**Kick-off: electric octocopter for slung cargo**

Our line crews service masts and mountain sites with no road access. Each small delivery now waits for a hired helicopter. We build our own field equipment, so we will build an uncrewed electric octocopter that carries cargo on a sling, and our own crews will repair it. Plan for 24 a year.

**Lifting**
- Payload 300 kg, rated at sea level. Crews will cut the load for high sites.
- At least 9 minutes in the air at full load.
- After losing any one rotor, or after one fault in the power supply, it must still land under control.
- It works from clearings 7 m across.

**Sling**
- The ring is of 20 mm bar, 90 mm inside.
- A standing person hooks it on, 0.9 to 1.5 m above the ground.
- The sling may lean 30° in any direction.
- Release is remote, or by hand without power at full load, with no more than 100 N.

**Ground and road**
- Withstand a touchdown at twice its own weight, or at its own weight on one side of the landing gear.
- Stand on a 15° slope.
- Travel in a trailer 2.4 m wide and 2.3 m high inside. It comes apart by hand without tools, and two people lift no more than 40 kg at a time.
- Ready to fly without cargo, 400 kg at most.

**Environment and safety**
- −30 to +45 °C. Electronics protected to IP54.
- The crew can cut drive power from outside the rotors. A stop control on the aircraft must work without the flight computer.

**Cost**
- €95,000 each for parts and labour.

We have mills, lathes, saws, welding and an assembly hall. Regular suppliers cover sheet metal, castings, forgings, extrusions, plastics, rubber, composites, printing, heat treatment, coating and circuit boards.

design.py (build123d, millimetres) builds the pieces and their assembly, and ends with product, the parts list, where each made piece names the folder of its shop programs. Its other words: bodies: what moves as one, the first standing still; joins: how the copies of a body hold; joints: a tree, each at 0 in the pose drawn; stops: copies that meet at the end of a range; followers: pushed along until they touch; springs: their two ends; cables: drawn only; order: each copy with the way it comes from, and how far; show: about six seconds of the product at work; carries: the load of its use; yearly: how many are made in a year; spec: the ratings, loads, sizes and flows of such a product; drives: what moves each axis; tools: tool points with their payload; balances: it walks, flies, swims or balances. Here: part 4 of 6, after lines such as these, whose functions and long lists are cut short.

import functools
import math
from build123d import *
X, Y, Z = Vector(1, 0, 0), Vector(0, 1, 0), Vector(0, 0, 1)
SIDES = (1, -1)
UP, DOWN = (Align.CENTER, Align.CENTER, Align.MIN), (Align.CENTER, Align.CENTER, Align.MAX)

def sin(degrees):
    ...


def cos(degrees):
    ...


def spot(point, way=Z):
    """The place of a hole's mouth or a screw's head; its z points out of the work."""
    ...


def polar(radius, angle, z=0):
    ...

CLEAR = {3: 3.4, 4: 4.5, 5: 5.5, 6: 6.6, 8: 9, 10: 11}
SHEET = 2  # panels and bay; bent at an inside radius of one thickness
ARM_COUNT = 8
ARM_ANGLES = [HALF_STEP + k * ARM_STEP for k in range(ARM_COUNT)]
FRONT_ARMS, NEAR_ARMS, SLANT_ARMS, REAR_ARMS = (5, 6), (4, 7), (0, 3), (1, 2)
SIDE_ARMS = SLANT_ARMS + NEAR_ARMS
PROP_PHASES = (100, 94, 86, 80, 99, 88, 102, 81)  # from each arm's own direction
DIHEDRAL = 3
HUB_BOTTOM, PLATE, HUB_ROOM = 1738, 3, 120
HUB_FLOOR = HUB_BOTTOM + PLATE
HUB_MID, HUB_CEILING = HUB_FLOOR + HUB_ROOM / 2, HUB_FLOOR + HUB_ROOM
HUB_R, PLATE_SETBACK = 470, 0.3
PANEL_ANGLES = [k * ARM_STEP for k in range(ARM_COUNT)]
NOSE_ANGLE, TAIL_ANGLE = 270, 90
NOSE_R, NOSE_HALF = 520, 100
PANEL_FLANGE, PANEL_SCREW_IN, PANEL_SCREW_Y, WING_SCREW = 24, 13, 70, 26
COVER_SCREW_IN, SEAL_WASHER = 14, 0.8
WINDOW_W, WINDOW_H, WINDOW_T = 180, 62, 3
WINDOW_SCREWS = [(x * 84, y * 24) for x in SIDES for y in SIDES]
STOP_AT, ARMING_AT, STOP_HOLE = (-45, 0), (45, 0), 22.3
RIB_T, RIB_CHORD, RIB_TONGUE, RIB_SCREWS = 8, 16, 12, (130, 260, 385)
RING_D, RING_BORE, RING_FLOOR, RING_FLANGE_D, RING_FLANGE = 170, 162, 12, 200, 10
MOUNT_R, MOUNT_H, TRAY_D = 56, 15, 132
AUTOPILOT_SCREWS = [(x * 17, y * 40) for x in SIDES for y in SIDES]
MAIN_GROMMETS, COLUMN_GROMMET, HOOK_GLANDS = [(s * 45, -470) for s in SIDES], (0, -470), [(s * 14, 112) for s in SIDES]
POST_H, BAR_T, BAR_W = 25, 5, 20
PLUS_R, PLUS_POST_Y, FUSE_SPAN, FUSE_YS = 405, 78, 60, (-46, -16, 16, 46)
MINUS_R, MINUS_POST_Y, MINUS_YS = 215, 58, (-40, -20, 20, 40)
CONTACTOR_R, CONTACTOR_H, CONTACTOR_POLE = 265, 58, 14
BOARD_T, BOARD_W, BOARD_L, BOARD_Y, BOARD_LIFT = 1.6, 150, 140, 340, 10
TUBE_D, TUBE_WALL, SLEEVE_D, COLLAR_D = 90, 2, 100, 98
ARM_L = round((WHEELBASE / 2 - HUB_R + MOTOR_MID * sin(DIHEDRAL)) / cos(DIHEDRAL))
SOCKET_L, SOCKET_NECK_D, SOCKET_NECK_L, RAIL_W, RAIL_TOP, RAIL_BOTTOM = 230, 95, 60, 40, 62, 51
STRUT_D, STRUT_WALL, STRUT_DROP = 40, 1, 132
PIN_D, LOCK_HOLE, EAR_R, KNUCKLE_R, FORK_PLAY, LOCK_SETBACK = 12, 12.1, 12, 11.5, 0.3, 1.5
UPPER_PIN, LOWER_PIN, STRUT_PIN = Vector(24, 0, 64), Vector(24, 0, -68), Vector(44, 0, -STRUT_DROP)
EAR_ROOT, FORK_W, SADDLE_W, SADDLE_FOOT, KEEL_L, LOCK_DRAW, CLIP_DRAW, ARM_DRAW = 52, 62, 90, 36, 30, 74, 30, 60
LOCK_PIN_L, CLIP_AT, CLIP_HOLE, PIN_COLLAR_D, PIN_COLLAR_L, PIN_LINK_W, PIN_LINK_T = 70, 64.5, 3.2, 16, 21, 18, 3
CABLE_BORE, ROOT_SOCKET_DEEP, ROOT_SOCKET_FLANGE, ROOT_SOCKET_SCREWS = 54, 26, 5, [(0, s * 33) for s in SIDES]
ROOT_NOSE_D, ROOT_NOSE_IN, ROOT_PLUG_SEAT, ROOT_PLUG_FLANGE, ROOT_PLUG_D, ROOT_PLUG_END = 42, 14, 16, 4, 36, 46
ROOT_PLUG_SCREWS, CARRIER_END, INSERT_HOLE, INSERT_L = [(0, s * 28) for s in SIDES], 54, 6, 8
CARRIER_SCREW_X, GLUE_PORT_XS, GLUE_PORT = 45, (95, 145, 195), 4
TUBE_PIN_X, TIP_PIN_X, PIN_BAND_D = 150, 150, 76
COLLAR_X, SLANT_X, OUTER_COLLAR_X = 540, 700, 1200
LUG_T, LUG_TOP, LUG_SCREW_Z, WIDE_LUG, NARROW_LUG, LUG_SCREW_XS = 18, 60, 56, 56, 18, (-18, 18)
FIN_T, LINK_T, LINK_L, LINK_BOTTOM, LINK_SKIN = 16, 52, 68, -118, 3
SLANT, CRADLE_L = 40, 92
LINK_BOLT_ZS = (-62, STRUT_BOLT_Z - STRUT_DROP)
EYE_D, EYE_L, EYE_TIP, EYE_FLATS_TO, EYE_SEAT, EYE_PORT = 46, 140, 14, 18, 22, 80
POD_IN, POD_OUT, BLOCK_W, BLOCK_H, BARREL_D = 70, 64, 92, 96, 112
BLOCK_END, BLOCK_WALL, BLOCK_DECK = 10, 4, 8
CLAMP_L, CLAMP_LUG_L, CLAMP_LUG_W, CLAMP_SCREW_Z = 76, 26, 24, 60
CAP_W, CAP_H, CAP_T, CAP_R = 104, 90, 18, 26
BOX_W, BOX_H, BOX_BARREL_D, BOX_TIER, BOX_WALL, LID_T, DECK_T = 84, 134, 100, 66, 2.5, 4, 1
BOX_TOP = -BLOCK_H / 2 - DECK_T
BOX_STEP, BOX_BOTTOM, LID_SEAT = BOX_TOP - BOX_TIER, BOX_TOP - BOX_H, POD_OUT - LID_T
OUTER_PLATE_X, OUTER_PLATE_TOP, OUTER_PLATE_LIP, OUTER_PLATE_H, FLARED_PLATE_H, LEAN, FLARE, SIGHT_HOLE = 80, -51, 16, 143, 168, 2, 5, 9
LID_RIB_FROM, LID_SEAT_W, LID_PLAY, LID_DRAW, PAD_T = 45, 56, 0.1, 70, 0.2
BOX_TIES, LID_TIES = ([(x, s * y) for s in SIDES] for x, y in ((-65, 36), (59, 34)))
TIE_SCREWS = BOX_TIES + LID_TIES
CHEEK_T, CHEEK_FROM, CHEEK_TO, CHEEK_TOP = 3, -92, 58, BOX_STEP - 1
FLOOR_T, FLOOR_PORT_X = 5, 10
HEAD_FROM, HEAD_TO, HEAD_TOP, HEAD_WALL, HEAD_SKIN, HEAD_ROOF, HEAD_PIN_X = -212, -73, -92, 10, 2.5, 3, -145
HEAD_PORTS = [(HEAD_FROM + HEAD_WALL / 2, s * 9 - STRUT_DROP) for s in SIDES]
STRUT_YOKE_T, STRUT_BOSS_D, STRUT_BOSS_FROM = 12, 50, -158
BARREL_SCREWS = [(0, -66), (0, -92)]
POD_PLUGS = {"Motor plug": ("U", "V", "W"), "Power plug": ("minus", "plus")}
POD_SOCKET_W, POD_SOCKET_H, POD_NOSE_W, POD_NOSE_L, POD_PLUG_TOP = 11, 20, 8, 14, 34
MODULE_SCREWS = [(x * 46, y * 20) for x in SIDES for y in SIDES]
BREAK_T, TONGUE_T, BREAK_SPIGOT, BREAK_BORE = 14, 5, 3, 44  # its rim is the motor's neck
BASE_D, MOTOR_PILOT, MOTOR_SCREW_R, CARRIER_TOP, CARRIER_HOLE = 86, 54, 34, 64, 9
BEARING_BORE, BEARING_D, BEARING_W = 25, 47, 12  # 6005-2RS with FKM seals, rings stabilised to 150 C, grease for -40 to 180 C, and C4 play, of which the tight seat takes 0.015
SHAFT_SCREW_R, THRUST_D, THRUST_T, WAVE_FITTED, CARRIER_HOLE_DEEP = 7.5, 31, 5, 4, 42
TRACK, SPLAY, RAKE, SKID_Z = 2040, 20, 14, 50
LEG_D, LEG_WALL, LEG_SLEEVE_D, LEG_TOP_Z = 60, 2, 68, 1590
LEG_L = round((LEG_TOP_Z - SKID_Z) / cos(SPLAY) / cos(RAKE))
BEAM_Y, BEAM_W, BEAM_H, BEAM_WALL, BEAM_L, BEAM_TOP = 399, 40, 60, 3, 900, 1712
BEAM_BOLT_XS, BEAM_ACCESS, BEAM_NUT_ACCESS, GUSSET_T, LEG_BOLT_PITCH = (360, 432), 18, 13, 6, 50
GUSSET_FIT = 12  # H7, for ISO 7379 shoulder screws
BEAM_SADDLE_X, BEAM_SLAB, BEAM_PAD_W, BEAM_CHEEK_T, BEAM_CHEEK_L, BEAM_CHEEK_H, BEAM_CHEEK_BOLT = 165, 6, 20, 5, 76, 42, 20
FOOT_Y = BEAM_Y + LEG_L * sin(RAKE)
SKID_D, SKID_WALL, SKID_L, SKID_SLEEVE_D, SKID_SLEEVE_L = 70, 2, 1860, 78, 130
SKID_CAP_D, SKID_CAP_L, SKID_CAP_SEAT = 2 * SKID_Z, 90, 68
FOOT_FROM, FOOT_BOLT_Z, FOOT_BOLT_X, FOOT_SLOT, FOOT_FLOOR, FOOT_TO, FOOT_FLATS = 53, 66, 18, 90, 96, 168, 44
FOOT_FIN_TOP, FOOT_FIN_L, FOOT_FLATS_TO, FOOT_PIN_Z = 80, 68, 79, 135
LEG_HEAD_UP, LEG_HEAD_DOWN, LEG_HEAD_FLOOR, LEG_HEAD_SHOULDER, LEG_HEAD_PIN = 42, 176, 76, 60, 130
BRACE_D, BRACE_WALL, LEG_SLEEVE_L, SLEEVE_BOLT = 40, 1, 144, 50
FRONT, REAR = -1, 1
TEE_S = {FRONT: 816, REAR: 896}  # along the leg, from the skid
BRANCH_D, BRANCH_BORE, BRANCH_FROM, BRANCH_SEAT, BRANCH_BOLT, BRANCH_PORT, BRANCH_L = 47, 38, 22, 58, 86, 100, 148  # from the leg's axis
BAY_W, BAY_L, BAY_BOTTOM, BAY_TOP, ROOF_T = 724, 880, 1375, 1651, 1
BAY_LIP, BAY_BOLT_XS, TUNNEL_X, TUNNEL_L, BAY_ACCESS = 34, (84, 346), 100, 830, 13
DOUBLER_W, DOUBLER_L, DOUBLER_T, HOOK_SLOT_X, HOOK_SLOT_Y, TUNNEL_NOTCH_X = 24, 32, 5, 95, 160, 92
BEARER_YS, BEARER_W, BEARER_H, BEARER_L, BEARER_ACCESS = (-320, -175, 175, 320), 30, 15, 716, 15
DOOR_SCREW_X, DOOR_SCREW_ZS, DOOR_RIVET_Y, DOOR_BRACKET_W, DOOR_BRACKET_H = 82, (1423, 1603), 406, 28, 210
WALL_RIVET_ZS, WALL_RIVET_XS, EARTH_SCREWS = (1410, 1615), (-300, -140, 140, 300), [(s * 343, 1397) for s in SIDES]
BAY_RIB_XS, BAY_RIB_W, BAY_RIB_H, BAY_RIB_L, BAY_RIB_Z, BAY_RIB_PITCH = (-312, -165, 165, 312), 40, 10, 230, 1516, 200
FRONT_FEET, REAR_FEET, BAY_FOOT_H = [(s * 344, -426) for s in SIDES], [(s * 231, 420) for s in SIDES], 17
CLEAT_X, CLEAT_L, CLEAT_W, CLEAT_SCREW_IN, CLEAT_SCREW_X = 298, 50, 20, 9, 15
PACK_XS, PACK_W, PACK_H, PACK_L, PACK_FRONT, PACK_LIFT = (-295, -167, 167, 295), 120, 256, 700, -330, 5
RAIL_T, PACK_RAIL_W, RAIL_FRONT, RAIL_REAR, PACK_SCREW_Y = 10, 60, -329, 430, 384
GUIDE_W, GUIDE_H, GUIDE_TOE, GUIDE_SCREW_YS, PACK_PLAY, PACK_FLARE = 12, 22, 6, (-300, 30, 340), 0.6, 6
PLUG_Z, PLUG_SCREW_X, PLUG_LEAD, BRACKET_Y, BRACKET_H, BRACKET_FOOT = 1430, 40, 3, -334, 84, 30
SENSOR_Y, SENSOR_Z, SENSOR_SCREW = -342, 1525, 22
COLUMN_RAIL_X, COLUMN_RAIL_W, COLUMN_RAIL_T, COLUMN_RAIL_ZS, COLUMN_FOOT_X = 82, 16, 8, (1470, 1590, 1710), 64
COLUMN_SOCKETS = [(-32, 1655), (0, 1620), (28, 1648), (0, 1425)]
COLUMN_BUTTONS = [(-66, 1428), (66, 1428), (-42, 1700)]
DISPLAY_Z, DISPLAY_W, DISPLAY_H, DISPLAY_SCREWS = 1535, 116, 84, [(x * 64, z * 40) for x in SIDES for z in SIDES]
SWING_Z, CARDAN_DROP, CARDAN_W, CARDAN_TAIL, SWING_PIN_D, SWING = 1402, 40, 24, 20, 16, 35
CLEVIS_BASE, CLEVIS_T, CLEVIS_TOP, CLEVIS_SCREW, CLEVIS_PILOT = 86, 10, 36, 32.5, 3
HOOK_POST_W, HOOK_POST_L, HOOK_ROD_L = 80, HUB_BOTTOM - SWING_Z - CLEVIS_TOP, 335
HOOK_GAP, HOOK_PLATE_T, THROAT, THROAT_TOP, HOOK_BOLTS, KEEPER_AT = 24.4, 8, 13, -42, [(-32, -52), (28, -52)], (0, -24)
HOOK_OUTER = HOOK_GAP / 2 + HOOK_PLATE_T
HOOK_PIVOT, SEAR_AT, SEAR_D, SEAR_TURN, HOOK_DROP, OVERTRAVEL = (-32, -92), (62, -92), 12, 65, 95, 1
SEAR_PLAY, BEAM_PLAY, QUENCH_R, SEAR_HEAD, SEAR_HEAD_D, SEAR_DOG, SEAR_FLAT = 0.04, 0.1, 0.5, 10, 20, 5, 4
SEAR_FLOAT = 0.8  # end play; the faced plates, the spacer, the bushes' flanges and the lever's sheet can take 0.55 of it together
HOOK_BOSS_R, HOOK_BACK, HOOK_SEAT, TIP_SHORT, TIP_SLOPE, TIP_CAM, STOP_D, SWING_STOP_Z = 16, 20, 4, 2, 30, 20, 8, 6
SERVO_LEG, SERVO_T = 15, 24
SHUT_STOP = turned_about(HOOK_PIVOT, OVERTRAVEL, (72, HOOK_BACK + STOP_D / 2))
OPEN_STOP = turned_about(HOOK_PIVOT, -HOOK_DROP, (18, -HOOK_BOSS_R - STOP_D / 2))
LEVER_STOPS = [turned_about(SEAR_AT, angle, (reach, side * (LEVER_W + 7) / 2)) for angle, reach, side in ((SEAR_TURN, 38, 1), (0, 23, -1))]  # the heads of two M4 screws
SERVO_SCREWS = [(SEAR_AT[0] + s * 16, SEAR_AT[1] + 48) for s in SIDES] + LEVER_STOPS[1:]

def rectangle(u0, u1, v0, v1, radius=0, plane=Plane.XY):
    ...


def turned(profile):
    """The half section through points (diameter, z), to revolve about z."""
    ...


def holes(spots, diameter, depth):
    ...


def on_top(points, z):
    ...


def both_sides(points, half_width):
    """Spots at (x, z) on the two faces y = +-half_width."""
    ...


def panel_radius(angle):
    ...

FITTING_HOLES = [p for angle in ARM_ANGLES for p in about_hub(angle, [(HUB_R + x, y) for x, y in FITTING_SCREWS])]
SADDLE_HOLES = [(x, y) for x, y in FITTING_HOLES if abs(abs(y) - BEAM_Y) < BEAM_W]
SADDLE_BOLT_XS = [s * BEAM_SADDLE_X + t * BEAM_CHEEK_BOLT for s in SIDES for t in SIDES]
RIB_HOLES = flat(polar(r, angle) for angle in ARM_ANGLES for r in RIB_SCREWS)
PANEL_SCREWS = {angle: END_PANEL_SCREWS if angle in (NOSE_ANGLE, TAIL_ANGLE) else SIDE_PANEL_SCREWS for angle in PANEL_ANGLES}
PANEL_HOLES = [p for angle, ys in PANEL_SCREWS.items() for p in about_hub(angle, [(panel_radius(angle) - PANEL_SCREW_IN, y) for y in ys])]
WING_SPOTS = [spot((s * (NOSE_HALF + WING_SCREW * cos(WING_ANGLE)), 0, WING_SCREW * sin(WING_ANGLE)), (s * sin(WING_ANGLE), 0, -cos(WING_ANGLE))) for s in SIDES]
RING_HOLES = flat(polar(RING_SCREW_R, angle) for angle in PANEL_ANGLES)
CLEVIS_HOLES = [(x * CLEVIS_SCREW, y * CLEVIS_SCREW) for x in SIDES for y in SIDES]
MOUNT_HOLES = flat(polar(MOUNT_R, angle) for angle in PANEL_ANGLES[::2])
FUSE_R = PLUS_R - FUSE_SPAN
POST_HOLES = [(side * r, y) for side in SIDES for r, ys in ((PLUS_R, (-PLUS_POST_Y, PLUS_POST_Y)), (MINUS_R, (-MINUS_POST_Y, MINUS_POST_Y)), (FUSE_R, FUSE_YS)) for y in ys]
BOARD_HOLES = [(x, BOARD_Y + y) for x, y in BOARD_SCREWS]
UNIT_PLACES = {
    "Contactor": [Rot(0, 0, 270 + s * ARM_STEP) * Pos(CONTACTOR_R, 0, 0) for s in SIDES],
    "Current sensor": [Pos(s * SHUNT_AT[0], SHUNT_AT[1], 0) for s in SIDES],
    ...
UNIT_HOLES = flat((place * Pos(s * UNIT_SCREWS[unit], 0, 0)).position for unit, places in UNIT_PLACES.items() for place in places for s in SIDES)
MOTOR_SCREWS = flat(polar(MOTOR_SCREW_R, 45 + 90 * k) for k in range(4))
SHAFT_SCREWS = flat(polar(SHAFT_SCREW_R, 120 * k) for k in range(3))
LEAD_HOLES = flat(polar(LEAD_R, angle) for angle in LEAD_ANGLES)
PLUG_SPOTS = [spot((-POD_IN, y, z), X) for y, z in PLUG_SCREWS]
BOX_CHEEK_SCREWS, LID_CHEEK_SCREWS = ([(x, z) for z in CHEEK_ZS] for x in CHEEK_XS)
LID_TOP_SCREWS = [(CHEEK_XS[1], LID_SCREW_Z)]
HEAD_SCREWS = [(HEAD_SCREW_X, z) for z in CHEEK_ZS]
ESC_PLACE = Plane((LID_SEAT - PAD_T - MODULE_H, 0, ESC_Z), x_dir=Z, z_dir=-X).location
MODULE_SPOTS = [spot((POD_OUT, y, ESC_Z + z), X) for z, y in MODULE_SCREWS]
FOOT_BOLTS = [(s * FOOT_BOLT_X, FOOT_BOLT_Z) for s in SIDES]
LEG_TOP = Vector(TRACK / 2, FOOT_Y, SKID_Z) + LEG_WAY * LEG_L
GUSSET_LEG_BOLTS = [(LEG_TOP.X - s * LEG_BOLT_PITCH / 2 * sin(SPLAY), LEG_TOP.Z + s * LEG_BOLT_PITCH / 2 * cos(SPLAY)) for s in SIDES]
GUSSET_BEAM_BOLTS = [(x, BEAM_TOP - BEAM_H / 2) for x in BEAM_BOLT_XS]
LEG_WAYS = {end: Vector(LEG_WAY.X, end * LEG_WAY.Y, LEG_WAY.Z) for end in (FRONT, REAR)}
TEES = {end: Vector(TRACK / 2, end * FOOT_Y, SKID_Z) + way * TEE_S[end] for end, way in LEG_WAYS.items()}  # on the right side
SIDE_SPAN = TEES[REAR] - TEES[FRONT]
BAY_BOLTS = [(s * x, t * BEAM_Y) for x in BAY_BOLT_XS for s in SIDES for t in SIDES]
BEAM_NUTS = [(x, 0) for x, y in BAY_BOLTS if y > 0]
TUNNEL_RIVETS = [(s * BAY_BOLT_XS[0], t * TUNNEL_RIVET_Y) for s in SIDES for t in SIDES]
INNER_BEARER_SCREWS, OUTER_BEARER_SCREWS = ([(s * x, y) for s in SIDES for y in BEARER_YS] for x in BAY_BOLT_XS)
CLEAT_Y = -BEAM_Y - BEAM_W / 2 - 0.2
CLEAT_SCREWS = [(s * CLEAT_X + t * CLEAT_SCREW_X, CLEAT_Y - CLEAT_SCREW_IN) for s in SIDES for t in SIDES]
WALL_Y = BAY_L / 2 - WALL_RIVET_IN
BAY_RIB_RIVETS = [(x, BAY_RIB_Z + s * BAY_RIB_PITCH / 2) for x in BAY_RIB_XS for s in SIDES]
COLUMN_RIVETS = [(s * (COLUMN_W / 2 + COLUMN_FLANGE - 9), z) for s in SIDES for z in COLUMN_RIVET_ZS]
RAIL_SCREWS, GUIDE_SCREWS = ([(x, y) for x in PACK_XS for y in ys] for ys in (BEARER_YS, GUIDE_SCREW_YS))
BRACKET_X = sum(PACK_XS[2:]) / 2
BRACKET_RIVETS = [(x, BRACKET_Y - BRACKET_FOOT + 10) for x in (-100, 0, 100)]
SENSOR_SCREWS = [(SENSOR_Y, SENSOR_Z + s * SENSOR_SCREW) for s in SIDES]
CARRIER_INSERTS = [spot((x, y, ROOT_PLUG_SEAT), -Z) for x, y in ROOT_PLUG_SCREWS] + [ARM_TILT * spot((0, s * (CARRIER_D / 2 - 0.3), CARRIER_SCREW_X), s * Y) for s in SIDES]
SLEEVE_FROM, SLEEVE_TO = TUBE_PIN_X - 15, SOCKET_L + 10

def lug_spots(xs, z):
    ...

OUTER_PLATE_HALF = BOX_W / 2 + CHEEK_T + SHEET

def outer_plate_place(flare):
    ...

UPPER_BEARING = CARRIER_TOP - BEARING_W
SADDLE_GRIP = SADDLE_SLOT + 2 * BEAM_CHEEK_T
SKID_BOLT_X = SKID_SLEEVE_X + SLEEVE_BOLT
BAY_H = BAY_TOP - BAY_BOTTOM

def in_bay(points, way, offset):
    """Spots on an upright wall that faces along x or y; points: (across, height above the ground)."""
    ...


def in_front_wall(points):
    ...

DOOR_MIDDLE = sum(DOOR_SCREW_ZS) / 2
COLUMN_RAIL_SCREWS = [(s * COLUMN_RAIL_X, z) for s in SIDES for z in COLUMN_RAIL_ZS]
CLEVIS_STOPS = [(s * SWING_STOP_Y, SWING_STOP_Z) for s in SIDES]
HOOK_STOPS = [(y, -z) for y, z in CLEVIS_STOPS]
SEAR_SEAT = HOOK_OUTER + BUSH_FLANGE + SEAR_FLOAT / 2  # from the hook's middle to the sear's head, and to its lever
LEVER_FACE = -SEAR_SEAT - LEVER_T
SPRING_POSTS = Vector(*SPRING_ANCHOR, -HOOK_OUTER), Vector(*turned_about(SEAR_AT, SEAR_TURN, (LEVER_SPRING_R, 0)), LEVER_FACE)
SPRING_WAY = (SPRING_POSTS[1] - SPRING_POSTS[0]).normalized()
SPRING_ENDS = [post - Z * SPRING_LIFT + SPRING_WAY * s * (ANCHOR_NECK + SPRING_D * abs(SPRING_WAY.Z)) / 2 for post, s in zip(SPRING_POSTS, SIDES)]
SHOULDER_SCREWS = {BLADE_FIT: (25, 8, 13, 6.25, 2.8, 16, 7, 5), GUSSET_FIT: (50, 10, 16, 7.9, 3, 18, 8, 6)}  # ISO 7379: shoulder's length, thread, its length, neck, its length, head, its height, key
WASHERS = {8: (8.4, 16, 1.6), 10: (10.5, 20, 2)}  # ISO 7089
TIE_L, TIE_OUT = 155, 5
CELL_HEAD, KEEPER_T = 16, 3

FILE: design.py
def make_servo_case():
    """x and y as on the hook plate, on which its three legs stand."""
    y, z = SEAR_AT
    with BuildPart() as case:
        extrude(rectangle(y - 17, y + 15, z - 18, z + 42, 4, Plane.XY.offset(SERVO_LEG)), SERVO_T)
        extrude(rectangle(y - 22, y + 29, z - 20, z + 54, 5, Plane.XY.offset(SERVO_LEG)), 3)
        with Locations(*SERVO_SCREWS):
            Cylinder(4, SERVO_LEG, align=UP)
        holes(on_top(SERVO_SCREWS, SERVO_LEG + 3), CLEAR[4], SERVO_LEG + 3)
        holes([spot((y, z, SERVO_LEG), -Z)], 10.1, 12)
    return case.part


def make_servo_output():
    """z counts from the hook plate; its finger lies against the flat of the sear's head."""
    disc = SEAR_SEAT - HOOK_OUTER + SEAR_HEAD + SEAR_FLOAT / 2 + 0.2
    with BuildPart() as output:
        revolve(turned([(0, disc), (20, disc), (20, SERVO_LEG - 0.1), (10, SERVO_LEG - 0.1), (10, SERVO_LEG + 11.9), (0, SERVO_LEG + 11.9)]), Axis.Z)
        with Locations((-2.52, 7, disc)):
            Cylinder(2.5, SEAR_DOG - 0.2, align=DOWN)
    return output.part


# ---------------------------------------------------------------- where every copy goes, in the order of assembly

PLACES, BODIES, JOINS, ORDER, FASTENERS = {}, {"frame": []}, [], [], {}
HERE, FLIP = Location(), Rot(180, 0, 0)


def listed(vector):
    return [round(v, 5) for v in vector]


def way_of(place, way):
    return (place * Pos(way)).position - place.position


class Bench:
    """Builds the aircraft, or a named group of it, in its own coordinates, and writes down the steps."""

    def __init__(self, name=None, at=HERE, body="frame", steps=None):
        self.name, self.at, self.body = name, at, body
        self.steps = steps if steps is not None else [] if name else ORDER

    def moved(self, place, body=None):
        return Bench(self.name, self.at * place, body or self.body, self.steps)

    def copy(self, piece, place, body=None):
        PLACES.setdefault(piece, []).append(self.at * place)
        name = f"{piece}-{len(PLACES[piece])}"
        BODIES.setdefault(body or self.body, []).append(name)
        return name

    def step(self, names, *moves):
        step, path = {"put": list(names)}, [way_of(self.at, move) for move in moves]
        if len(path) == 1:
            step.update({"from": listed(path[0].normalized()), "travel": round(path[0].length)})
        elif path:
            step["path"] = [listed(move) for move in path]
        self.steps.append(step)

    def put(self, piece, place=HERE, *moves, body=None, **joins):
        name = self.copy(piece, place, body)
        self.step([name], *moves)
        JOINS.extend([name, other, kind] for kind, other in joins.items())
        return name

    def drive(self, piece, spots, travel=None, lift=0, **joins):
        """Screws, nuts and the like, each along its own z; those that come the same way are one step."""
        steps, names = {}, []
        for place in spots:
            names.append(self.copy(piece, place * Pos(0, 0, lift)))
            steps.setdefault(tuple(round(v, 4) for v in way_of(place, Z)), []).append(names[-1])
        for way, some in steps.items():
            self.step(some, Vector(way) * (travel or FASTENERS[piece][1] + 4))
        JOINS.extend([name, other, kind] for kind, other in joins.items() for name in names)
        return names

    def bolt(self, piece, thread, spots, grip):
        self.drive(piece, spots)
        self.drive(lock_nut(thread), [place * Pos(0, 0, -grip) * FLIP for place in spots])

    def fit(self, diameter, spots):
        """Shoulder screws, into reamed holes."""
        length, _, tail, *_ = SHOULDER_SCREWS[diameter]
        self.drive(f"Shoulder screw {diameter}x{length}", spots, length + tail + 4)

    def tighten(self, diameter, spots, grip):
        """Washers and lock nuts, on the shoulder screws at these spots."""
        thread = SHOULDER_SCREWS[diameter][1]
        ends = [place * Pos(0, 0, -grip) * FLIP for place in spots]
        self.drive(standard(f"Washer M{thread}", f"ISO7089 M{thread}", 12), ends)
        self.drive(lock_nut(thread), ends, lift=WASHERS[thread][2])

    def take(self, group, *moves):
        ORDER.append({"group": group.name, "steps": group.steps})
        self.step(["@" + group.name], *moves)


def standard(name, bought, length):
    FASTENERS[name] = bought, length
    return name


def cap(thread, length):
    return standard(f"Cap screw M{thread}x{length}", f"ISO4762 M{thread}x{length}", length)


def button(thread, length):
    return standard(f"Button screw M{thread}x{length}", f"ISO7380 M{thread}x{length}", length)


def lock_nut(thread):
    return standard(f"Lock nut M{thread}", f"ISO7040 M{thread}", 12)


def dowel(diameter):
    return standard(f"Dowel {diameter}x40", f"ISO2338 {diameter}x40", 40)


def clinch(thread):
    return standard(f"Clinch nut M{thread}", f"CLINCH M{thread}", 2)


PANEL_NUT, SEAL = standard("Panel nut", "ISO4035 M16x1.5", 24), standard("Seal washer", "NYLON M4", 1)
ON_SIDE = Rot(90, 0, 0)  # a plate drawn in x and y stands in x and z, its thickness toward -y
Z_ALONG_X = Plane((0, 0, 0), x_dir=-Z, z_dir=X).location
X_ALONG_Z = Plane((0, 0, 0), x_dir=Z, z_dir=Y).location  # a tube's x runs along z, its cross holes along x
main = Bench()


def below(points, z=HUB_BOTTOM):
    return [spot((x, y, z), -Z) for x, y in points]


def arm_root(k):
    return Rot(0, 0, ARM_ANGLES[k]) * Pos(HUB_R, 0, HUB_MID)


def arm_frame(k):
    return arm_root(k) * Rot(0, -DIHEDRAL, 0)


def motor_frame(k):
    return arm_frame(k) * Pos(ARM_L, 0, BLOCK_H / 2 + BREAK_T)


def hand(k):
    """1 where the rotor turns anticlockwise."""
    return SIDES[k % 2]


def lock_way(k):
    """The side of the arm that its pins go in from: away from nose, tail and the gear's gussets."""
    return Y * (-hand(k) if k in SIDE_ARMS else hand(k))


FITTINGS, LOCKS = [], []  # each arm's root fitting, and its lower pin


def fit_panel_unit(bench, piece, place):
    name = bench.put(piece, place, way_of(place, Z) * 32)
    bench.drive(PANEL_NUT, [place * Pos(0, 0, -SHEET) * FLIP])
    return name


CLEVIS_FRAME = Pos(0, 0, SWING_Z) * Rot(0, 0, 90)  # the upper pin lies fore and aft


def build_hub_frame():
    plate = main.put("Lower plate", Pos(0, 0, HUB_BOTTOM))
    main.drive("Main grommet", on_top(MAIN_GROMMETS, HUB_BOTTOM), 10, snap=plate)
    main.drive("Signal grommet", on_top([COLUMN_GROMMET], HUB_BOTTOM), 10, snap=plate)
    main.drive(standard("Cable gland", "GLAND M12", 8), below(HOOK_GLANDS))
    main.drive(standard("Gland nut", "ISO4035 M12x1.5", 10), on_top(HOOK_GLANDS, HUB_FLOOR))
    FITTINGS.extend(main.copy("Root fitting" if k in FRONT_ARMS else "Horn fitting", arm_root(k)) for k in range(ARM_COUNT))
    main.step(FITTINGS, Z * 90)
    for k in range(ARM_COUNT):
        root = main.moved(arm_root(k) * Z_ALONG_X)
        root.put("Root socket", HERE, Z * 70)
        root.drive(button(4, 12), on_top(ROOT_SOCKET_SCREWS, ROOT_SOCKET_FLANGE))
    main.drive(button(8, 16), below([p for p in FITTING_HOLES if p not in SADDLE_HOLES]))
    for angle in ARM_ANGLES:
        main.put("Hub rib", Rot(0, 0, angle) * Pos(0, RIB_T / 2, HUB_MID) * ON_SIDE, polar(-RIB_TONGUE - 2, angle), Z * 130)
    main.drive(button(4, 10), below(RIB_HOLES))
    main.put("Load ring", Pos(0, 0, HUB_FLOOR), Z * 130)
    main.drive(standard("Hook rod", f"ROD M8x{HOOK_ROD_L}", RING_FLOOR + PLATE), below(CLEVIS_HOLES, HUB_FLOOR + RING_FLOOR - HOOK_ROD_L))
    main.put("Hook post", Pos(0, 0, SWING_Z + CLEVIS_TOP), Z * -HOOK_ROD_L)
    main.put("Hook clevis", CLEVIS_FRAME, Z * -30)
    main.drive(lock_nut(8), below(CLEVIS_HOLES, SWING_Z + CLEVIS_TOP - CLEVIS_T))


def lug_place(side, radius, y, z, inward):
    return Pos(side * radius, y, HUB_FLOOR + z) * Rot(0, 0, 180 * (inward == (side > 0)))

def build_switchgear():
    floor, bar_top = main.moved(Pos(0, 0, HUB_FLOOR)), POST_H + BAR_T
    floor.drive("Bar post", on_top([p for p in POST_HOLES if abs(p[0]) != FUSE_R], 0), 30)
    floor.drive("Fuse post", on_top([p for p in POST_HOLES if abs(p[0]) == FUSE_R], 0), 30)
    main.drive(button(6, 12), below(POST_HOLES))
    for side in SIDES:
        for piece, radius, ys in (("Plus busbar", PLUS_R, FUSE_YS), ("Minus busbar", MINUS_R, (*MINUS_YS, 0))):
            group = Bench(f"{piece.lower()} {side}", Pos(side * radius, 0, HUB_FLOOR + POST_H))
            bar = group.put(piece)
            group.drive(clinch(6), below([(0, y) for y in ys], 0), press=bar)
            main.take(group, Z * 100)
        floor.drive("Arm fuse", on_top([(side * (PLUS_R - FUSE_SPAN / 2), y) for y in FUSE_YS], bar_top), 20)
        main.drive("Arm lug", [lug_place(side, MINUS_R, y, bar_top, False) for y in MINUS_YS], 20)
        main.drive("Arm lug", [lug_place(side, FUSE_R, y, bar_top + 2, True) for y in FUSE_YS], 20)
        ties = [lug_place(side, radius, y, bar_top, True) for radius, y in ((PLUS_R, PLUS_POST_Y), (MINUS_R, 0))]
        main.drive("Main lug", [main_lug(side, PLUS_R, PLUS_POST_Y), main_lug(side, MINUS_R, MINUS_POST_Y), *ties], 20)
        main.put("Feed lug", return_lug(side), Z * 20)
        floor.drive(button(6, 12), on_top([(side * FUSE_R, y) for y in FUSE_YS], bar_top + 4))
        floor.drive(button(6, 12), on_top([(side * PLUS_R, y) for y in FUSE_YS] + [(side * MINUS_R, y) for y in (*MINUS_YS, 0)], bar_top + 2))
        floor.drive(button(6, 16), on_top([(side * radius, s * y) for radius, y in ((PLUS_R, PLUS_POST_Y), (MINUS_R, MINUS_POST_Y)) for s in SIDES], bar_top + 2))
    for piece in ("Contactor", "Current sensor", "Feed fuse", "Converter"):
        floor.drive(piece, UNIT_PLACES[piece], 80)
    floor.drive("Satellite receiver", UNIT_PLACES["Radio"][:1], 40)
    floor.drive("Radio", UNIT_PLACES["Radio"][1:], 40)
    main.drive(button(5, 10), below(UNIT_HOLES))
    for side in SIDES:
        main.drive("Main lug", [pole_lug(side, end) for end in SIDES], 20)
        main.put("Feed lug", pole_lug(side, -1) * Pos(0, 0, 2) * Rot(0, 0, side * 90), Z * 20)  # ahead of the contactor, whose coil the converter feeds
        main.drive(button(6, 12), [pole_lug(side, 1)], lift=2)
        main.drive(button(6, 14), [pole_lug(side, -1)], lift=4)


def main_lug(side, radius, y):
    """Takes the mains on the front post of a busbar."""
    return Pos(side * radius, -y, HUB_FLOOR + POST_H + BAR_T) * Rot(0, 0, 90 + side * (90 if radius == PLUS_R else 110))


def return_lug(side):
    """Takes the converter's minus lead on the rear post of the minus bar."""
    return Pos(side * MINUS_R, MINUS_POST_Y, HUB_FLOOR + POST_H + BAR_T) * Rot(0, 0, 90 - side * 30)


def pole_lug(side, end):
    """On a contactor: end -1 from the packs, 1 toward the busbars."""
    return Pos(0, 0, HUB_FLOOR + CONTACTOR_H) * UNIT_PLACES["Contactor"][side < 0] * Pos(0, side * end * CONTACTOR_POLE, 0) * Rot(0, 0, side * end * 90)


TRAY_Z = HUB_FLOOR + RING_FLOOR + MOUNT_H


def panel_place(angle):
    return Plane(polar(panel_radius(angle), angle, HUB_MID), x_dir=polar(1, angle - 90), z_dir=polar(-1, angle)).location


def build_avionics():
    main.drive("Rubber mount", on_top(MOUNT_HOLES, HUB_FLOOR + RING_FLOOR), 20)
    tray = Bench("avionics tray", Pos(0, 0, TRAY_Z))
    tray.put("Avionics tray")
    tray.put("Flight controller", Pos(0, 0, SHEET), Z * 10)
    tray.drive(button(3, 8), below(AUTOPILOT_SCREWS, 0))
    main.take(tray, Z * 110)
    main.drive(button(4, 6), on_top(MOUNT_HOLES, TRAY_Z + SHEET))
    main.drive("Board standoff", on_top(BOARD_HOLES, HUB_FLOOR), 20)
    main.drive(button(3, 8), below(BOARD_HOLES))
    main.put("Interface board", Pos(0, BOARD_Y, HUB_FLOOR + BOARD_LIFT), Z * 120)
    main.drive(button(3, 6), on_top(BOARD_HOLES, HUB_FLOOR + BOARD_LIFT + BOARD_T))
    for angle in PANEL_ANGLES:
        panel = Bench(f"panel {angle:.0f}", panel_place(angle))
        sheet = panel.put({NOSE_ANGLE: "Nose panel", TAIL_ANGLE: "Tail panel"}.get(angle, "Side panel"))
        panel.drive(clinch(4), [spot((x, y * (HUB_ROOM / 2 - SHEET), PANEL_SCREW_IN), -y * Y) for x in PANEL_SCREWS[angle] for y in SIDES], press=sheet)
        loom_screws = WING_SPOTS if angle in (NOSE_ANGLE, TAIL_ANGLE) else [FLIP]  # the looms' tie mounts go on their ends
        panel.drive(clinch(4), [place * Pos(0, 0, -SHEET) * FLIP for place in loom_screws], press=sheet)
        panel.drive(button(4, 8), loom_screws)
        if angle == NOSE_ANGLE:
            panel.put("Stereo camera", Pos(0, 0, SHEET), Z * 70)
            panel.put("Nose window", Pos(0, 0, -WINDOW_T), Z * -10)
            panel.drive(button(3, 10), below(WINDOW_SCREWS, -WINDOW_T))
        if angle == TAIL_ANGLE:
            stop = Pos(*STOP_AT, 0) * FLIP
            panel.put("Stop button", stop, Z * -20)
            panel.put("Stop nut", stop, Z * 20)
            panel.put("Stop contacts", stop, Z * 20)
            fit_panel_unit(panel, "Panel socket", Pos(*ARMING_AT, 0) * FLIP)
            panel.put("Arming plug", Pos(*ARMING_AT, 0) * FLIP, Z * -12)
        main.take(panel, polar(70, angle))
    main.drive(button(4, 8), below(PANEL_HOLES))
    main.put("Upper plate", Pos(0, 0, HUB_CEILING), Z * 40)
    for piece, points in ((button(8, 16), FITTING_HOLES), (button(4, 10), RIB_HOLES), (button(6, 12), RING_HOLES)):
        main.drive(piece, on_top(points, HUB_CEILING + PLATE))


HOOK_Z = SWING_Z - CARDAN_DROP
HOOK_FRAME = Pos(0, 0, HOOK_Z) * Plane.YZ.location  # x and y as on the hook plate, z across it


def build_hook():
    hook = Bench("hook", HOOK_FRAME, "hook")
    back = hook.put("Hook plate", Pos(0, 0, -HOOK_OUTER))
    dowels = [hook.put(dowel(PIN_D), Pos(*HOOK_PIVOT, -20), Z * 20, press=back), *hook.drive(dowel(STOP_D), on_top([SHUT_STOP, OPEN_STOP, *HOOK_STOPS], -20), 20, press=back)]
    hook.put("Load beam", Pos(*HOOK_PIVOT, -CARDAN_W / 2), Z * 40, body="load beam")
    hook.drive("Hook spacer", on_top(HOOK_BOLTS, -HOOK_GAP / 2), 20)
    front = hook.put("Hook plate", Pos(0, 0, HOOK_GAP / 2), Z * 20)
    JOINS.extend([pin, front, "press"] for pin in dowels)
    hook.bolt(button(6, 50), 6, on_top(HOOK_BOLTS, HOOK_OUTER), 2 * HOOK_OUTER)
    for plate, side in ((front, 1), (back, -1)):
        hook.drive("Sear bush", [spot((*SEAR_AT, side * HOOK_OUTER), side * Z)], 12, press=plate)
    shut = Pos(*SEAR_AT, 0) * Rot(0, 0, SEAR_TURN)
    sear = hook.moved(shut, "sear")
    sear.put("Sear", Pos(0, 0, SEAR_SEAT), Z * 55)
    sear.put("Release lever", Pos(0, 0, LEVER_FACE), Z * -10)
    sear.drive("Sear washer", below([(0, 0)], LEVER_FACE), 6)
    sear.drive(button(5, 8), below([(0, 0)], LEVER_FACE), lift=1.2)
    hook.drive(cap(4, 8), below(LEVER_STOPS, -HOOK_OUTER))
    for post, body in zip(SPRING_POSTS, ("hook", "sear")):
        hook.put("Spring anchor", spot(post, -Z), Z * -10, body=body)
    hook.put("Sear spring", spot(SPRING_ENDS[0], SPRING_WAY), Z.cross(SPRING_WAY) * 8, Z * -15)
    hook.step([hook.copy("Servo case", Pos(0, 0, HOOK_OUTER)), hook.copy("Servo output", Pos(0, 0, HOOK_OUTER) * shut, "servo")], Z * 20)
    hook.drive(cap(4, 25), on_top(SERVO_SCREWS, HOOK_OUTER + SERVO_LEG + 3))
    main.put("Cardan block", Pos(0, 0, SWING_Z), Z * -45, body="cardan")
    upper = main.moved(CLEVIS_FRAME * Plane.YZ.location)
    upper.put("Swing pin", Pos(0, 0, HOOK_OUTER), Z * 52)
    upper.put("Swing clip", Pos(0, 0, -HOOK_OUTER - 1.6) * Rot(0, 0, 90), Y * -22)
    upper.drive(dowel(STOP_D), on_top(CLEVIS_STOPS, -20), press="Hook clevis-1")
    main.take(hook, Z * -45)
    lower = main.moved(HOOK_FRAME * Rot(0, 180, 0), "hook")
    lower.put("Load cell", Pos(0, 0, HOOK_OUTER), Z * 52)
    lower.drive(button(4, 10), [Pos(*KEEPER_AT, HOOK_OUTER + KEEPER_T)])
    lower.put("Swing clip", Pos(0, 0, -HOOK_OUTER - 1.6) * Rot(0, 0, 90), Y * -22)


def gusset_bolts(side, points, end):
    """Heads outside, on the beam at this end of the aircraft."""
    return [spot((side * x, end * (BEAM_Y + BEAM_W / 2 + GUSSET_T), z), end * Y) for x, z in points]


def build_beams():
    for end in SIDES:
        beam = Bench(f"beam {end}", Rot(0, 0, 90 - end * 90))
        section = beam.put("Gear beam", Pos(0, BEAM_Y, BEAM_TOP))
        beam.moved(Pos(0, BEAM_Y, BEAM_TOP)).drive(clinch(6), on_top(BEAM_NUTS, BEAM_WALL - BEAM_H), BEAM_H + 4, press=section)
        beam.drive("Saddle tube", [spot((x, BEAM_Y - BEAM_W / 2, BEAM_TOP - BEAM_H / 2), Y) for x in SADDLE_BOLT_XS], BEAM_W + 4, glue=section)
        for side, piece in zip(SIDES, ("Right beam saddle", "Left beam saddle")):
            beam.put(piece, Pos(side * BEAM_SADDLE_X, BEAM_Y, BEAM_TOP), Z * 50, glue=section)
            beam.drive("Crush tube", [spot((side * x, BEAM_Y - BEAM_W / 2, z), Y) for x, z in GUSSET_BEAM_BOLTS], BEAM_W + 4, glue=section)
            tip = beam.moved(Pos(0, BEAM_Y, 0) * Rot(0, 0, 90 - side * 90))
            tip.put("Leg gusset", Pos(LEG_TOP.X, -BEAM_W / 2, LEG_TOP.Z) * ON_SIDE, Y * -20)
            tip.put("Leg gusset", Pos(LEG_TOP.X, BEAM_W / 2 + GUSSET_T, LEG_TOP.Z) * ON_SIDE, Y * 20)
            beam.fit(GUSSET_FIT, gusset_bolts(side, GUSSET_BEAM_BOLTS, 1))  # their nuts wait until the leg is between the gussets
        beam.bolt(button(8, 65), 8, [spot((x, BEAM_Y + SADDLE_GRIP / 2, BEAM_TOP - BEAM_H / 2), Y) for x in SADDLE_BOLT_XS], SADDLE_GRIP)
        main.take(beam, Z * -30)
    main.drive(cap(8, 45), below(SADDLE_HOLES, BEAM_TOP - BEAM_WALL), 110)


def build_column():
    column = Bench("column", Pos(0, -NOSE_R, BAY_BOTTOM))
    case = column.put("Column")
    column.drive(clinch(4), [place * FLIP for place in in_bay(COLUMN_RAIL_SCREWS, -Y, -SHEET)], press=case)
    column.drive(clinch(5), on_top([(s * COLUMN_FOOT_X, 22) for s in SIDES], SHEET), press=case)
    column.drive("Column rail", [Plane((s * COLUMN_RAIL_X, 0, COLUMN_RAIL_ZS[1] - BAY_BOTTOM), x_dir=Z, z_dir=-Y).location for s in SIDES], 20)
    column.drive(button(4, 14), in_bay(COLUMN_RAIL_SCREWS, -Y, COLUMN_RAIL_T))
    column.put("Display", Pos(0, SHEET, DISPLAY_Z - BAY_BOTTOM) * Rot(-90, 0, 0), Y * 90)
    column.drive(button(3, 8), in_bay([(x, DISPLAY_Z + z) for x, z in DISPLAY_SCREWS], -Y, 0))
    for piece, points in (("Panel socket", COLUMN_SOCKETS), ("Push button", COLUMN_BUTTONS)):
        for place in in_bay(points, -Y, 0):
            fit_panel_unit(column, piece, place)
    feet_at = [(s * COLUMN_FOOT_X, 22) for s in SIDES]
    column.step([column.copy("Column foot", place) for place in on_top(feet_at, 0)], Z * -10)
    column.drive(cap(5, 12), below(feet_at, -5), 32)
    return column


def socket_place(x):
    return Pos(x, BRACKET_Y - SHEET, PLUG_Z - BAY_BOTTOM) * ON_SIDE


def sensor_place(side):
    return Plane((side * BAY_W / 2, SENSOR_Y, SENSOR_Z - BAY_BOTTOM), x_dir=side * Y, z_dir=side * X).location


def build_tunnel_wall(side):
    turn = Rot(0, 0, 90 - side * 90)
    tunnel = Bench(f"tunnel wall {side}", Pos(0, 0, BAY_BOTTOM))
    wall = tunnel.put("Tunnel wall", turn)
    tunnel.drive(clinch(5), on_top([(x, y) for x, y in INNER_BEARER_SCREWS if side * x > 0], 2 * SHEET), press=wall)
    tunnel.drive("Lip doubler", below([(side * BAY_BOLT_XS[0], s * BEAM_Y) for s in SIDES], BAY_H - SHEET), 10, glue=wall)
    bracket = tunnel.put("Door bracket", Pos(0, 0, DOOR_MIDDLE - BAY_BOTTOM) * Rot(0, 90 - side * 90, 0), Y * 50)
    tunnel.drive(clinch(6), in_bay([(side * DOOR_SCREW_X, z) for z in DOOR_SCREW_ZS], -Y, SHEET - BAY_L / 2), press=bracket)
    tunnel.drive("Blind rivet", in_bay([(DOOR_RIVET_Y, z) for z in DOOR_SCREW_ZS], side * X, TUNNEL_X), 14)
    return tunnel


def build_bay():
    bay = Bench("bay", Pos(0, 0, BAY_BOTTOM))
    shell = bay.put("Bay shell")
    bay.drive(clinch(6), below([(x, PACK_SCREW_Y) for x in PACK_XS], 0), press=shell)
    bay.drive(clinch(4), on_top(REAR_FEET, SHEET), press=shell)
    bay.drive(clinch(5), on_top(OUTER_BEARER_SCREWS, SHEET), press=shell)
    bay.drive("Lip doubler", below([(x, y) for x, y in BAY_BOLTS if abs(x) > TUNNEL_X], BAY_H - SHEET), 10, glue=shell)
    bay.drive("Floor bearer", [Pos(0, y, 0) * FLIP for y in BEARER_YS], 20)
    bay.drive(button(5, 8), below(OUTER_BEARER_SCREWS, -SHEET))
    bay.drive("Pack rail", on_top([(x, 0) for x in PACK_XS], SHEET), 20)
    bay.drive(button(4, 10), below(RAIL_SCREWS, 0))
    for side in SIDES:
        bay.take(build_tunnel_wall(side), Z * 280)
        bracket = Bench(f"socket bracket {side}", bay.at)
        bracket.put("Socket bracket", Pos(side * BRACKET_X, 0, 0))
        xs = [side * x for x in PACK_XS[2:]]
        bracket.drive("Pack socket", [socket_place(x) for x in xs], 50)
        bracket.drive(button(4, 8), in_bay([(x + s * PLUG_SCREW_X, PLUG_Z) for x in xs for s in SIDES], Y, BRACKET_Y))
        bay.take(bracket, Z * 10, Y * -120)
        bay.put("Range finder" if side > 0 else "Landing camera", sensor_place(side), side * X * 20)
        bay.drive(button(5, 10), in_bay(SENSOR_SCREWS, -side * X, SHEET - BAY_W / 2))
    bay.drive("Blind rivet", below(TUNNEL_RIVETS + [(s * BRACKET_X + x, y) for s in SIDES for x, y in BRACKET_RIVETS], 0), 14)
    bay.drive(button(5, 10), below(INNER_BEARER_SCREWS, -SHEET))
    front = Bench("bay front", Pos(0, -BAY_L / 2, BAY_BOTTOM))
    wall = front.put("Bay front")
    front.drive(clinch(4), on_top(in_front_wall(FRONT_FEET), 2 * SHEET) + below(in_front_wall(CLEAT_SCREWS), BAY_H - SHEET), press=wall)
    front.drive(clinch(6), in_bay(EARTH_SCREWS, Y, SHEET), press=wall)
    front.drive(button(6, 8), in_bay(EARTH_SCREWS, -Y, 0))  # for an earthing lead while it is charged or loaded
    front.drive("Bay rib", [Plane((x, 0, BAY_RIB_Z - BAY_BOTTOM), x_dir=Z, z_dir=-Y).location for x in BAY_RIB_XS], 15)
    front.drive("Blind rivet", in_bay(BAY_RIB_RIVETS, -Y, SHEET), 14)
    front.take(build_column(), Y * -20)
    front.drive("Blind rivet", in_bay(COLUMN_RIVETS, -Y, SHEET), 14)
    bay.take(front, Y * -40)
    sides = [place for way in (X, -X) for place in in_bay([(-WALL_Y, z) for z in WALL_RIVET_ZS], way, BAY_W / 2)]
    bay.drive("Blind rivet", sides + below([(x, -WALL_Y) for x in WALL_RIVET_XS], 0), 14)
    bay.step([bay.copy("Bay foot", place) for place in on_top(FRONT_FEET + REAR_FEET, 0)], Z * -10)
    bay.drive(button(4, 10), below(FRONT_FEET + REAR_FEET, -4), BAY_FOOT_H + 10)
    roof = Bench("bay roof", Pos(0, 0, BAY_TOP))
    roof.put("Bay roof")
    roof.step([roof.copy("Pack guide", Plane.YZ.offset(x - GUIDE_W / 2).location) for x in PACK_XS], Z * -20)
    roof.drive(button(4, 12), on_top(GUIDE_SCREWS, ROOF_T))
    bay.take(roof, Z * 110)
    bay.drive("Bay cleat", [Pos(s * CLEAT_X, CLEAT_Y, BAY_H + ROOF_T) * Rot(0, 0, 180) for s in SIDES], 10)
    bay.drive(button(4, 8), on_top(CLEAT_SCREWS, BAY_H + ROOF_T + SHEET))
    main.take(bay, Z * -500)
    main.drive(button(6, 16), below(BAY_BOLTS, BAY_TOP - SHEET - DOUBLER_T), BAY_H + 20)


ENDS = {FRONT: "Front", REAR: "Rear"}


def on_side(side, vector):
    return Vector(side * vector.X, vector.Y, vector.Z)


def skid_frame(side, end):
    """Where a leg's axis meets the skid's: x along the skid toward its middle, z up the plane of the side's two legs."""
    return Plane((side * TRACK / 2, end * FOOT_Y, SKID_Z), x_dir=-end * Y, z_dir=(-side * sin(SPLAY), 0, cos(SPLAY))).location


def branch_place(side, end, way):
    up = on_side(side, LEG_WAYS[end])
    return Plane(on_side(side, TEES[end]), x_dir=up - way * up.dot(way), z_dir=way).location


def build_tee(side, end):
    """Gives the weldment, and the names of its side and cross branch."""
    tee, toward = Bench(f"tee {side} {end}"), on_side(side, SIDE_SPAN).normalized() * -end
    sleeve = tee.put("Leg sleeve", skid_frame(side, end) * Rot(0, RAKE, 0) * Pos(0, 0, TEE_S[end]) * Rot(0, 0, 90 - side * end * 90))
    return tee, *(tee.put(piece, branch_place(side, end, way), way * 20, weld=sleeve) for piece, way in ((f"{ENDS[end]} branch", toward), ("Cross branch", -side * X))), sleeve


def close_branch(bench, place):
    bench.bolt(button(5, 55), 5, [place * spot((0, BRANCH_D / 2, BRANCH_BOLT), Y)], BRANCH_D)
    port = [place * spot((BRANCH_D / 2, 0, BRANCH_PORT), X)]
    bench.drive(SEAL, port)
    bench.drive(button(4, 4), port, lift=SEAL_WASHER)


def build_brace_ring(gear):
    """Four tees on two side braces and two cross tubes; gives the tees' sleeves."""
    sleeves, cross_tubes, draw = {}, {}, BRANCH_L - BRANCH_SEAT + 10
    for side in SIDES:
        half, way = Bench(f"side brace {side}"), on_side(side, SIDE_SPAN).normalized()
        tube_name = half.put("Side brace", branch_place(side, FRONT, way) * Pos(0, 0, SIDE_SPAN.length / 2) * Z_ALONG_X.inverse())
        branches = {}
        for end in ENDS:
            tee, side_branch, branches[end], sleeves[side, end] = build_tee(side, end)
            half.take(tee, way * end * draw)
            JOINS.append([side_branch, tube_name, "glue"])
            close_branch(half, branch_place(side, end, way * -end))
        gear.take(half, side * X * draw)
        for end, name in ENDS.items():
            if end not in cross_tubes:
                cross_tubes[end] = gear.put(f"{name} cross tube", branch_place(side, end, -X) * Pos(0, 0, TEES[end].X) * Z_ALONG_X.inverse(), -X * draw)
            JOINS.append([branches[end], cross_tubes[end], "glue"])
            close_branch(gear, branch_place(side, end, -side * X))
    return sleeves


def build_gear():
    """Each tube joint is bolted dry, which places and clocks it; glue is then injected at its port. The bolts back up the bonds in shear; their lock nuts are only run up to touch.
    The gussets' shoulder screws carry the legs' moments in bearing, and are tightened."""
    gear = Bench("gear")
    sleeves = build_brace_ring(gear)
    for side in SIDES:
        skid, up = Bench(f"skid {side}"), way_of(skid_frame(side, REAR), Z)
        skid_tube = skid.put("Skid", Plane((side * TRACK / 2, 0, SKID_Z), x_dir=Y, z_dir=up).location)
        for end, name in ENDS.items():
            root, out = skid_frame(side, end), side * end * Y
            skid.put("Skid sleeve", root, end * Y * 220, glue=skid_tube)
            skid.moved(root).bolt(button(8, 90), 8, [spot(X * SKID_BOLT_X + out * SKID_SLEEVE_D / 2, out)], SKID_SLEEVE_D)
            skid.put("Skid cap", spot((side * TRACK / 2, end * (SKID_L / 2 - SKID_CAP_SEAT), SKID_Z), end * Y), end * Y * 80, glue=skid_tube)
            on_leg, bolt = gear.moved(root * Rot(0, RAKE, 0)), Z * (TEE_S[end] - SLEEVE_BOLT)
            tube_name = on_leg.put(f"{name} leg", X_ALONG_Z, Z * -900, glue=sleeves[side, end])
            on_leg.drive(button(8, 80), [spot(bolt + out * LEG_SLEEVE_D / 2, out)])
            on_leg.drive("Eye nut" if end == FRONT else lock_nut(8), [Plane(bolt - out * LEG_SLEEVE_D / 2, x_dir=X, z_dir=-out).location], 16)  # the sling is stowed on the eyes
            on_leg.put("Leg foot", HERE, Z * -80, glue=tube_name)
            on_leg.put("Leg head", Pos(0, 0, LEG_L), Z * 110, glue=tube_name)
            on_leg.bolt(button(8, 80), 8, [spot((-LEG_SLEEVE_D / 2, 0, z), -X) for z in (FOOT_PIN_Z, LEG_L - LEG_HEAD_PIN)], LEG_SLEEVE_D)
        gear.take(skid, up * -50)
        for end in ENDS:
            inward = -side * end * Y
            gear.moved(skid_frame(side, end) * Rot(0, RAKE, 0)).bolt(button(8, 55), 8, [spot(Vector(x, 0, z) + inward * FOOT_FLATS / 2, inward) for x, z in FOOT_BOLTS], FOOT_FLATS)
    main.take(gear, Z * -140)
    for side in SIDES:
        for end in ENDS:
            main.fit(GUSSET_FIT, gusset_bolts(side, GUSSET_LEG_BOLTS, end))
            main.tighten(GUSSET_FIT, gusset_bolts(side, GUSSET_LEG_BOLTS + GUSSET_BEAM_BOLTS, end), BEAM_W + 2 * GUSSET_T)


def build_motor(k):
    rotor_body, phase = f"rotor {k + 1}", Rot(0, 0, PROP_PHASES[k])
    bell = Bench(f"bell {k + 1}", motor_frame(k) * phase, rotor_body)
    shell = bell.put("Rotor bell")
    bell.put("Motor shaft", HERE, Z * 95, press=shell)
    bell.put("Magnet ring", HERE, Z * -70, glue=shell)
    motor = Bench(f"motor {k + 1}", motor_frame(k), f"arm {k + 1}")
    carrier = motor.put("Stator carrier")
    liner = motor.put("Bearing liner", HERE, Z * -70, press=carrier)
    for z, way in ((0, -Z), (UPPER_BEARING, Z)):
        rings = [motor.copy("Bearing outer ring", Pos(0, 0, z)), motor.copy("Bearing inner ring", Pos(0, 0, z), rotor_body)]
        motor.step(rings, way * 20)
        JOINS.append([rings[0], liner, "press"])
        if not z:
            motor.put("Bearing spacer", Pos(0, 0, BEARING_W), Z * 60, body=rotor_body)
    motor.put("Wound stator", HERE, Z * 55, glue=carrier)
    motor.put("Wave spring", Pos(0, 0, CARRIER_TOP), Z * 10, body=rotor_body)
    motor.take(bell, Z * 75)
    shaft_end = motor.moved(phase, rotor_body)
    shaft_end.put("Thrust washer", Pos(0, 0, -THRUST_T), Z * -10)
    shaft_end.drive(cap(5, 14), below(SHAFT_SCREWS, -THRUST_T))
    underlay = Bench(f"thermal break {k + 1}", motor.at, motor.body)  # the leads are drawn through its seals on the bench, and get their plugs there
    plate = underlay.put("Thermal break")
    underlay.drive("Phase seal", on_top(LEAD_HOLES[:-1], TONGUE_T - BREAK_T), 18, press=plate)
    underlay.drive("Sensor seal", on_top(LEAD_HOLES[-1:], TONGUE_T - BREAK_T), 18, press=plate)
    motor.take(underlay, Z * -15)
    return motor


def build_pod_box(k, at):
    box = Bench(f"pod box {k + 1}", at, f"arm {k + 1}")
    box.put("Pod box")
    box.put("Pod cheek", Pos(0, -BOX_W / 2, 0) * ON_SIDE, Y * -15)
    box.put("Pod cheek", Pos(0, BOX_W / 2 + CHEEK_T, 0) * ON_SIDE, Y * 15)
    box.drive(button(5, 12), both_sides(BOX_CHEEK_SCREWS, BOX_W / 2 + CHEEK_T))
    return box

def build_pod_lid(k, at):
    lid = Bench(f"pod lid {k + 1}", at, f"arm {k + 1}")
    controller = Bench(f"controller {k + 1}", at * ESC_PLACE, lid.body)
    module = controller.put("Power module")
    board = controller.put("Controller board", HERE, Z * 10, solder=module)
    socket = controller.put("Pod socket", HERE, Z * 10, solder=board)
    controller.drive(button(3, 6), on_top(MODULE_SCREWS, BOARD_T))
    lid.put("Pod lid")
    lid.put("Module pad", ESC_PLACE, X * -20)
    lid.take(controller, X * -20)
    lid.drive(button(4, 12), MODULE_SPOTS)
    for piece in POD_PLUGS:  # in the open, with the lid held before the box; they come out the same way
        lid.put(piece, ESC_PLACE, X * -POD_PLUG_TOP, snap=socket)
    return lid


def fit_collar(arm, piece, x, screw_xs, tube_name):
    for side in SIDES:
        arm.put(piece, Pos(x, 0, 0) * (HERE if side > 0 else FLIP), side * Y * 55, clamp=tube_name)
    arm.drive(cap(4, 16), [Pos(x, 0, 0) * turn * place for turn in (HERE, FLIP) for place in lug_spots(screw_xs, LUG_SCREW_Z)])


def build_strut(k, arm, arm_tube):
    """From its eye at the hub to the pod's cheeks; on the side arms a link steadies it on the way."""
    strut, toward_nose = Bench(f"strut {k + 1}", arm.at, arm.body), Y * (-1 if cos(ARM_ANGLES[k]) > 0 else 1)
    end, x = strut.moved(Pos(ARM_L, 0, 0)), COLLAR_X if k in NEAR_ARMS else SLANT_X + SLANT
    bolts = [spot(Vector(x, 0, z) + toward_nose * LINK_T / 2, toward_nose) for z in LINK_BOLT_ZS]
    tube_name = strut.put("Strut", Pos(0, 0, -STRUT_DROP))
    if k in SIDE_ARMS:
        strut.put("Strut sleeve", Pos(x, 0, -STRUT_DROP), X * -(x + 50), glue=tube_name)
    strut.put("Strut eye", Pos(STRUT_PIN) * Z_ALONG_X, X * -EYE_L, glue=tube_name)
    if k in NEAR_ARMS:
        end.put("Strut head", HERE, X * 150, glue=tube_name)
        end.drive(button(5, 25), both_sides([(HEAD_PIN_X, -STRUT_DROP)], BOX_W / 2))
        end.drive(button(5, 8), both_sides(HEAD_PORTS, BOX_W / 2))
        end.drive(cap(5, 12), [Pos(HEAD_PIN_X, 0, HEAD_TOP)])
    else:
        end.put("Strut clamp", HERE, X * 95, glue=tube_name)
        end.drive(button(5, 8), both_sides([(HEAD_PIN_X, -STRUT_DROP)], STRUT_BOSS_D / 2))
    if k in SLANT_ARMS:
        strut.put("Slant link", Pos(SLANT_X, 0, 0), Z * 40, glue=arm_tube)
        strut.bolt(button(6, 60), 6, bolts[1:], LINK_T)
    arm.take(strut, Z * -100)
    if k in NEAR_ARMS:
        halves = [Pos(x, 0, 0) * Rot(0, 0, turn) for turn in (0, 180)]
        for half in halves:
            arm.put("Link collar", half, way_of(half, Y) * 55, clamp=arm_tube)
        arm.drive(cap(4, 16), [half * lug_spots(LUG_SCREW_XS, LUG_SCREW_Z)[1] for half in halves])
        arm.bolt(button(6, 60), 6, bolts, LINK_T)


def build_arm(k):
    arm = Bench(f"arm {k + 1}", arm_frame(k), f"arm {k + 1}")
    pod = arm.moved(Pos(ARM_L, 0, 0))
    tube_name = arm.put("Arm tube")
    arm.put("Root sleeve", Z_ALONG_X, X * -SLEEVE_TO, glue=tube_name)
    arm.put("Arm socket", HERE, X * -SOCKET_L, glue=tube_name)
    arm.drive(button(5, 12), both_sides([(TUBE_PIN_X, 0)], SLEEVE_D / 2))
    arm.drive(button(4, 8), [Pos(x, 0, RAIL_TOP) for x in GLUE_PORT_XS])
    plug = Bench(f"root plug {k + 1}", arm_root(k) * Z_ALONG_X, arm.body)
    carrier = plug.put("Plug carrier")
    plug.drive(standard("Threaded insert", f"INSERT M5x{INSERT_L}", INSERT_L), CARRIER_INSERTS, press=carrier)
    plug.put("Root plug", HERE, Z * -40)
    plug.drive(button(5, 12), below(ROOT_PLUG_SCREWS, ROOT_PLUG_SEAT - ROOT_PLUG_FLANGE))
    arm.take(plug, X * -70)
    arm.drive(button(5, 12), both_sides([(CARRIER_SCREW_X, 0)], SOCKET_NECK_D / 2))
    pod.put("Tip clamp", Pos(-TIP_PIN_X, 0, 0), X * 85, clamp=tube_name)
    pod.put("Tip plug", Z_ALONG_X, X * 85, glue=tube_name)
    pod.drive(button(5, 12), both_sides([(-TIP_PIN_X, 0)], COLLAR_D / 2))
    pod.drive(button(5, 25), [spot((-TIP_PIN_X, CLAMP_LUG_W / 2, -CLAMP_SCREW_Z), Y)])
    pod.put("Motor block", HERE, X * 15)
    pod.drive(button(4, 6), both_sides([(0, 0)], BARREL_D / 2))  # they close two holes through which the pod is leak-tested
    pod.drive(cap(6, 25), PLUG_SPOTS, 155, lift=BLOCK_END)
    pod.take(build_motor(k), Z * 25)
    pod.drive(standard("Motor screw", "ISO4762 M8x35", 35), below(MOTOR_SCREWS, BLOCK_H / 2 - BLOCK_DECK), 115)
    pod.put("End cap", Pos(POD_OUT, 0, 0) * Plane.YZ.location, X * 12)
    pod.drive(standard("Countersunk screw M6x25", "ISO10642 M6x25", 25), [spot((POD_OUT + CAP_T, 0, 0), X)])
    underside_z = BOX_BOTTOM - FLOOR_T
    pod.drive(standard("Tie rod", f"ROD M5x{TIE_L}", 12), below(BOX_TIES, underside_z), lift=TIE_OUT)
    pod.put("Pod deck", Pos(0, 0, BOX_TOP), Z * -TIE_L)  # the rods guide deck and tiers
    pod.put("Pod barrel", HERE, Z * -TIE_L)
    pod.drive(button(5, 10), both_sides(BARREL_SCREWS, BOX_BARREL_D / 2))  # the leads' tie mounts go in the same holes, inside
    pod.take(build_pod_box(k, pod.at), Z * -TIE_L)
    pod.take(build_pod_lid(k, pod.at), X * LID_DRAW)
    pod.drive(button(5, 12), both_sides(LID_TOP_SCREWS, BOX_W / 2))
    plate, flare = ("Flared plate", FLARE) if k in NEAR_ARMS else ("Outer plate", LEAN)
    pod.put(plate, outer_plate_place(flare), X * 50)
    pod.drive(button(5, 16), both_sides(LID_CHEEK_SCREWS, OUTER_PLATE_HALF))
    pod.drive("Tie rod", below(LID_TIES, underside_z), TIE_L, lift=TIE_OUT)  # these two are set dry, and come out for service
    pod.put("Pod floor", Pos(0, 0, underside_z), Z * -20)
    pod.drive(standard("Dome nut", "DIN1587 M5", 6), below(TIE_SCREWS, underside_z))
    pod.drive("Navigation lamp" if k in SIDE_ARMS else "Breather", [Pos(FLOOR_PORT_X, 0, underside_z) * FLIP], 15)
    fit_collar(arm, "Narrow collar", OUTER_COLLAR_X, (0,), tube_name)
    if k not in NEAR_ARMS:
        fit_collar(arm, "Wide collar", COLLAR_X, LUG_SCREW_XS, tube_name)
    if k in FRONT_ARMS:
        for x, z in HEAD_SCREWS:
            pod.put("Cheek spacer", spot((x, -BOX_W / 2, z), Y), X * -30)
    else:
        build_strut(k, arm, tube_name)
    pod.drive(button(5, 12), both_sides(HEAD_SCREWS, BOX_W / 2 + CHEEK_T))
    main.moved(arm_root(k)).take(arm, X * ARM_DRAW)
    pin_arm(k)


def pin_place(pin, way):
    return Plane(pin + way * FORK_W / 2, x_dir=Z, z_dir=way).location


def clip_place(pin, way):
    return Plane(pin + way * (FORK_W / 2 - CLIP_AT), x_dir=-X, z_dir=-Y).location
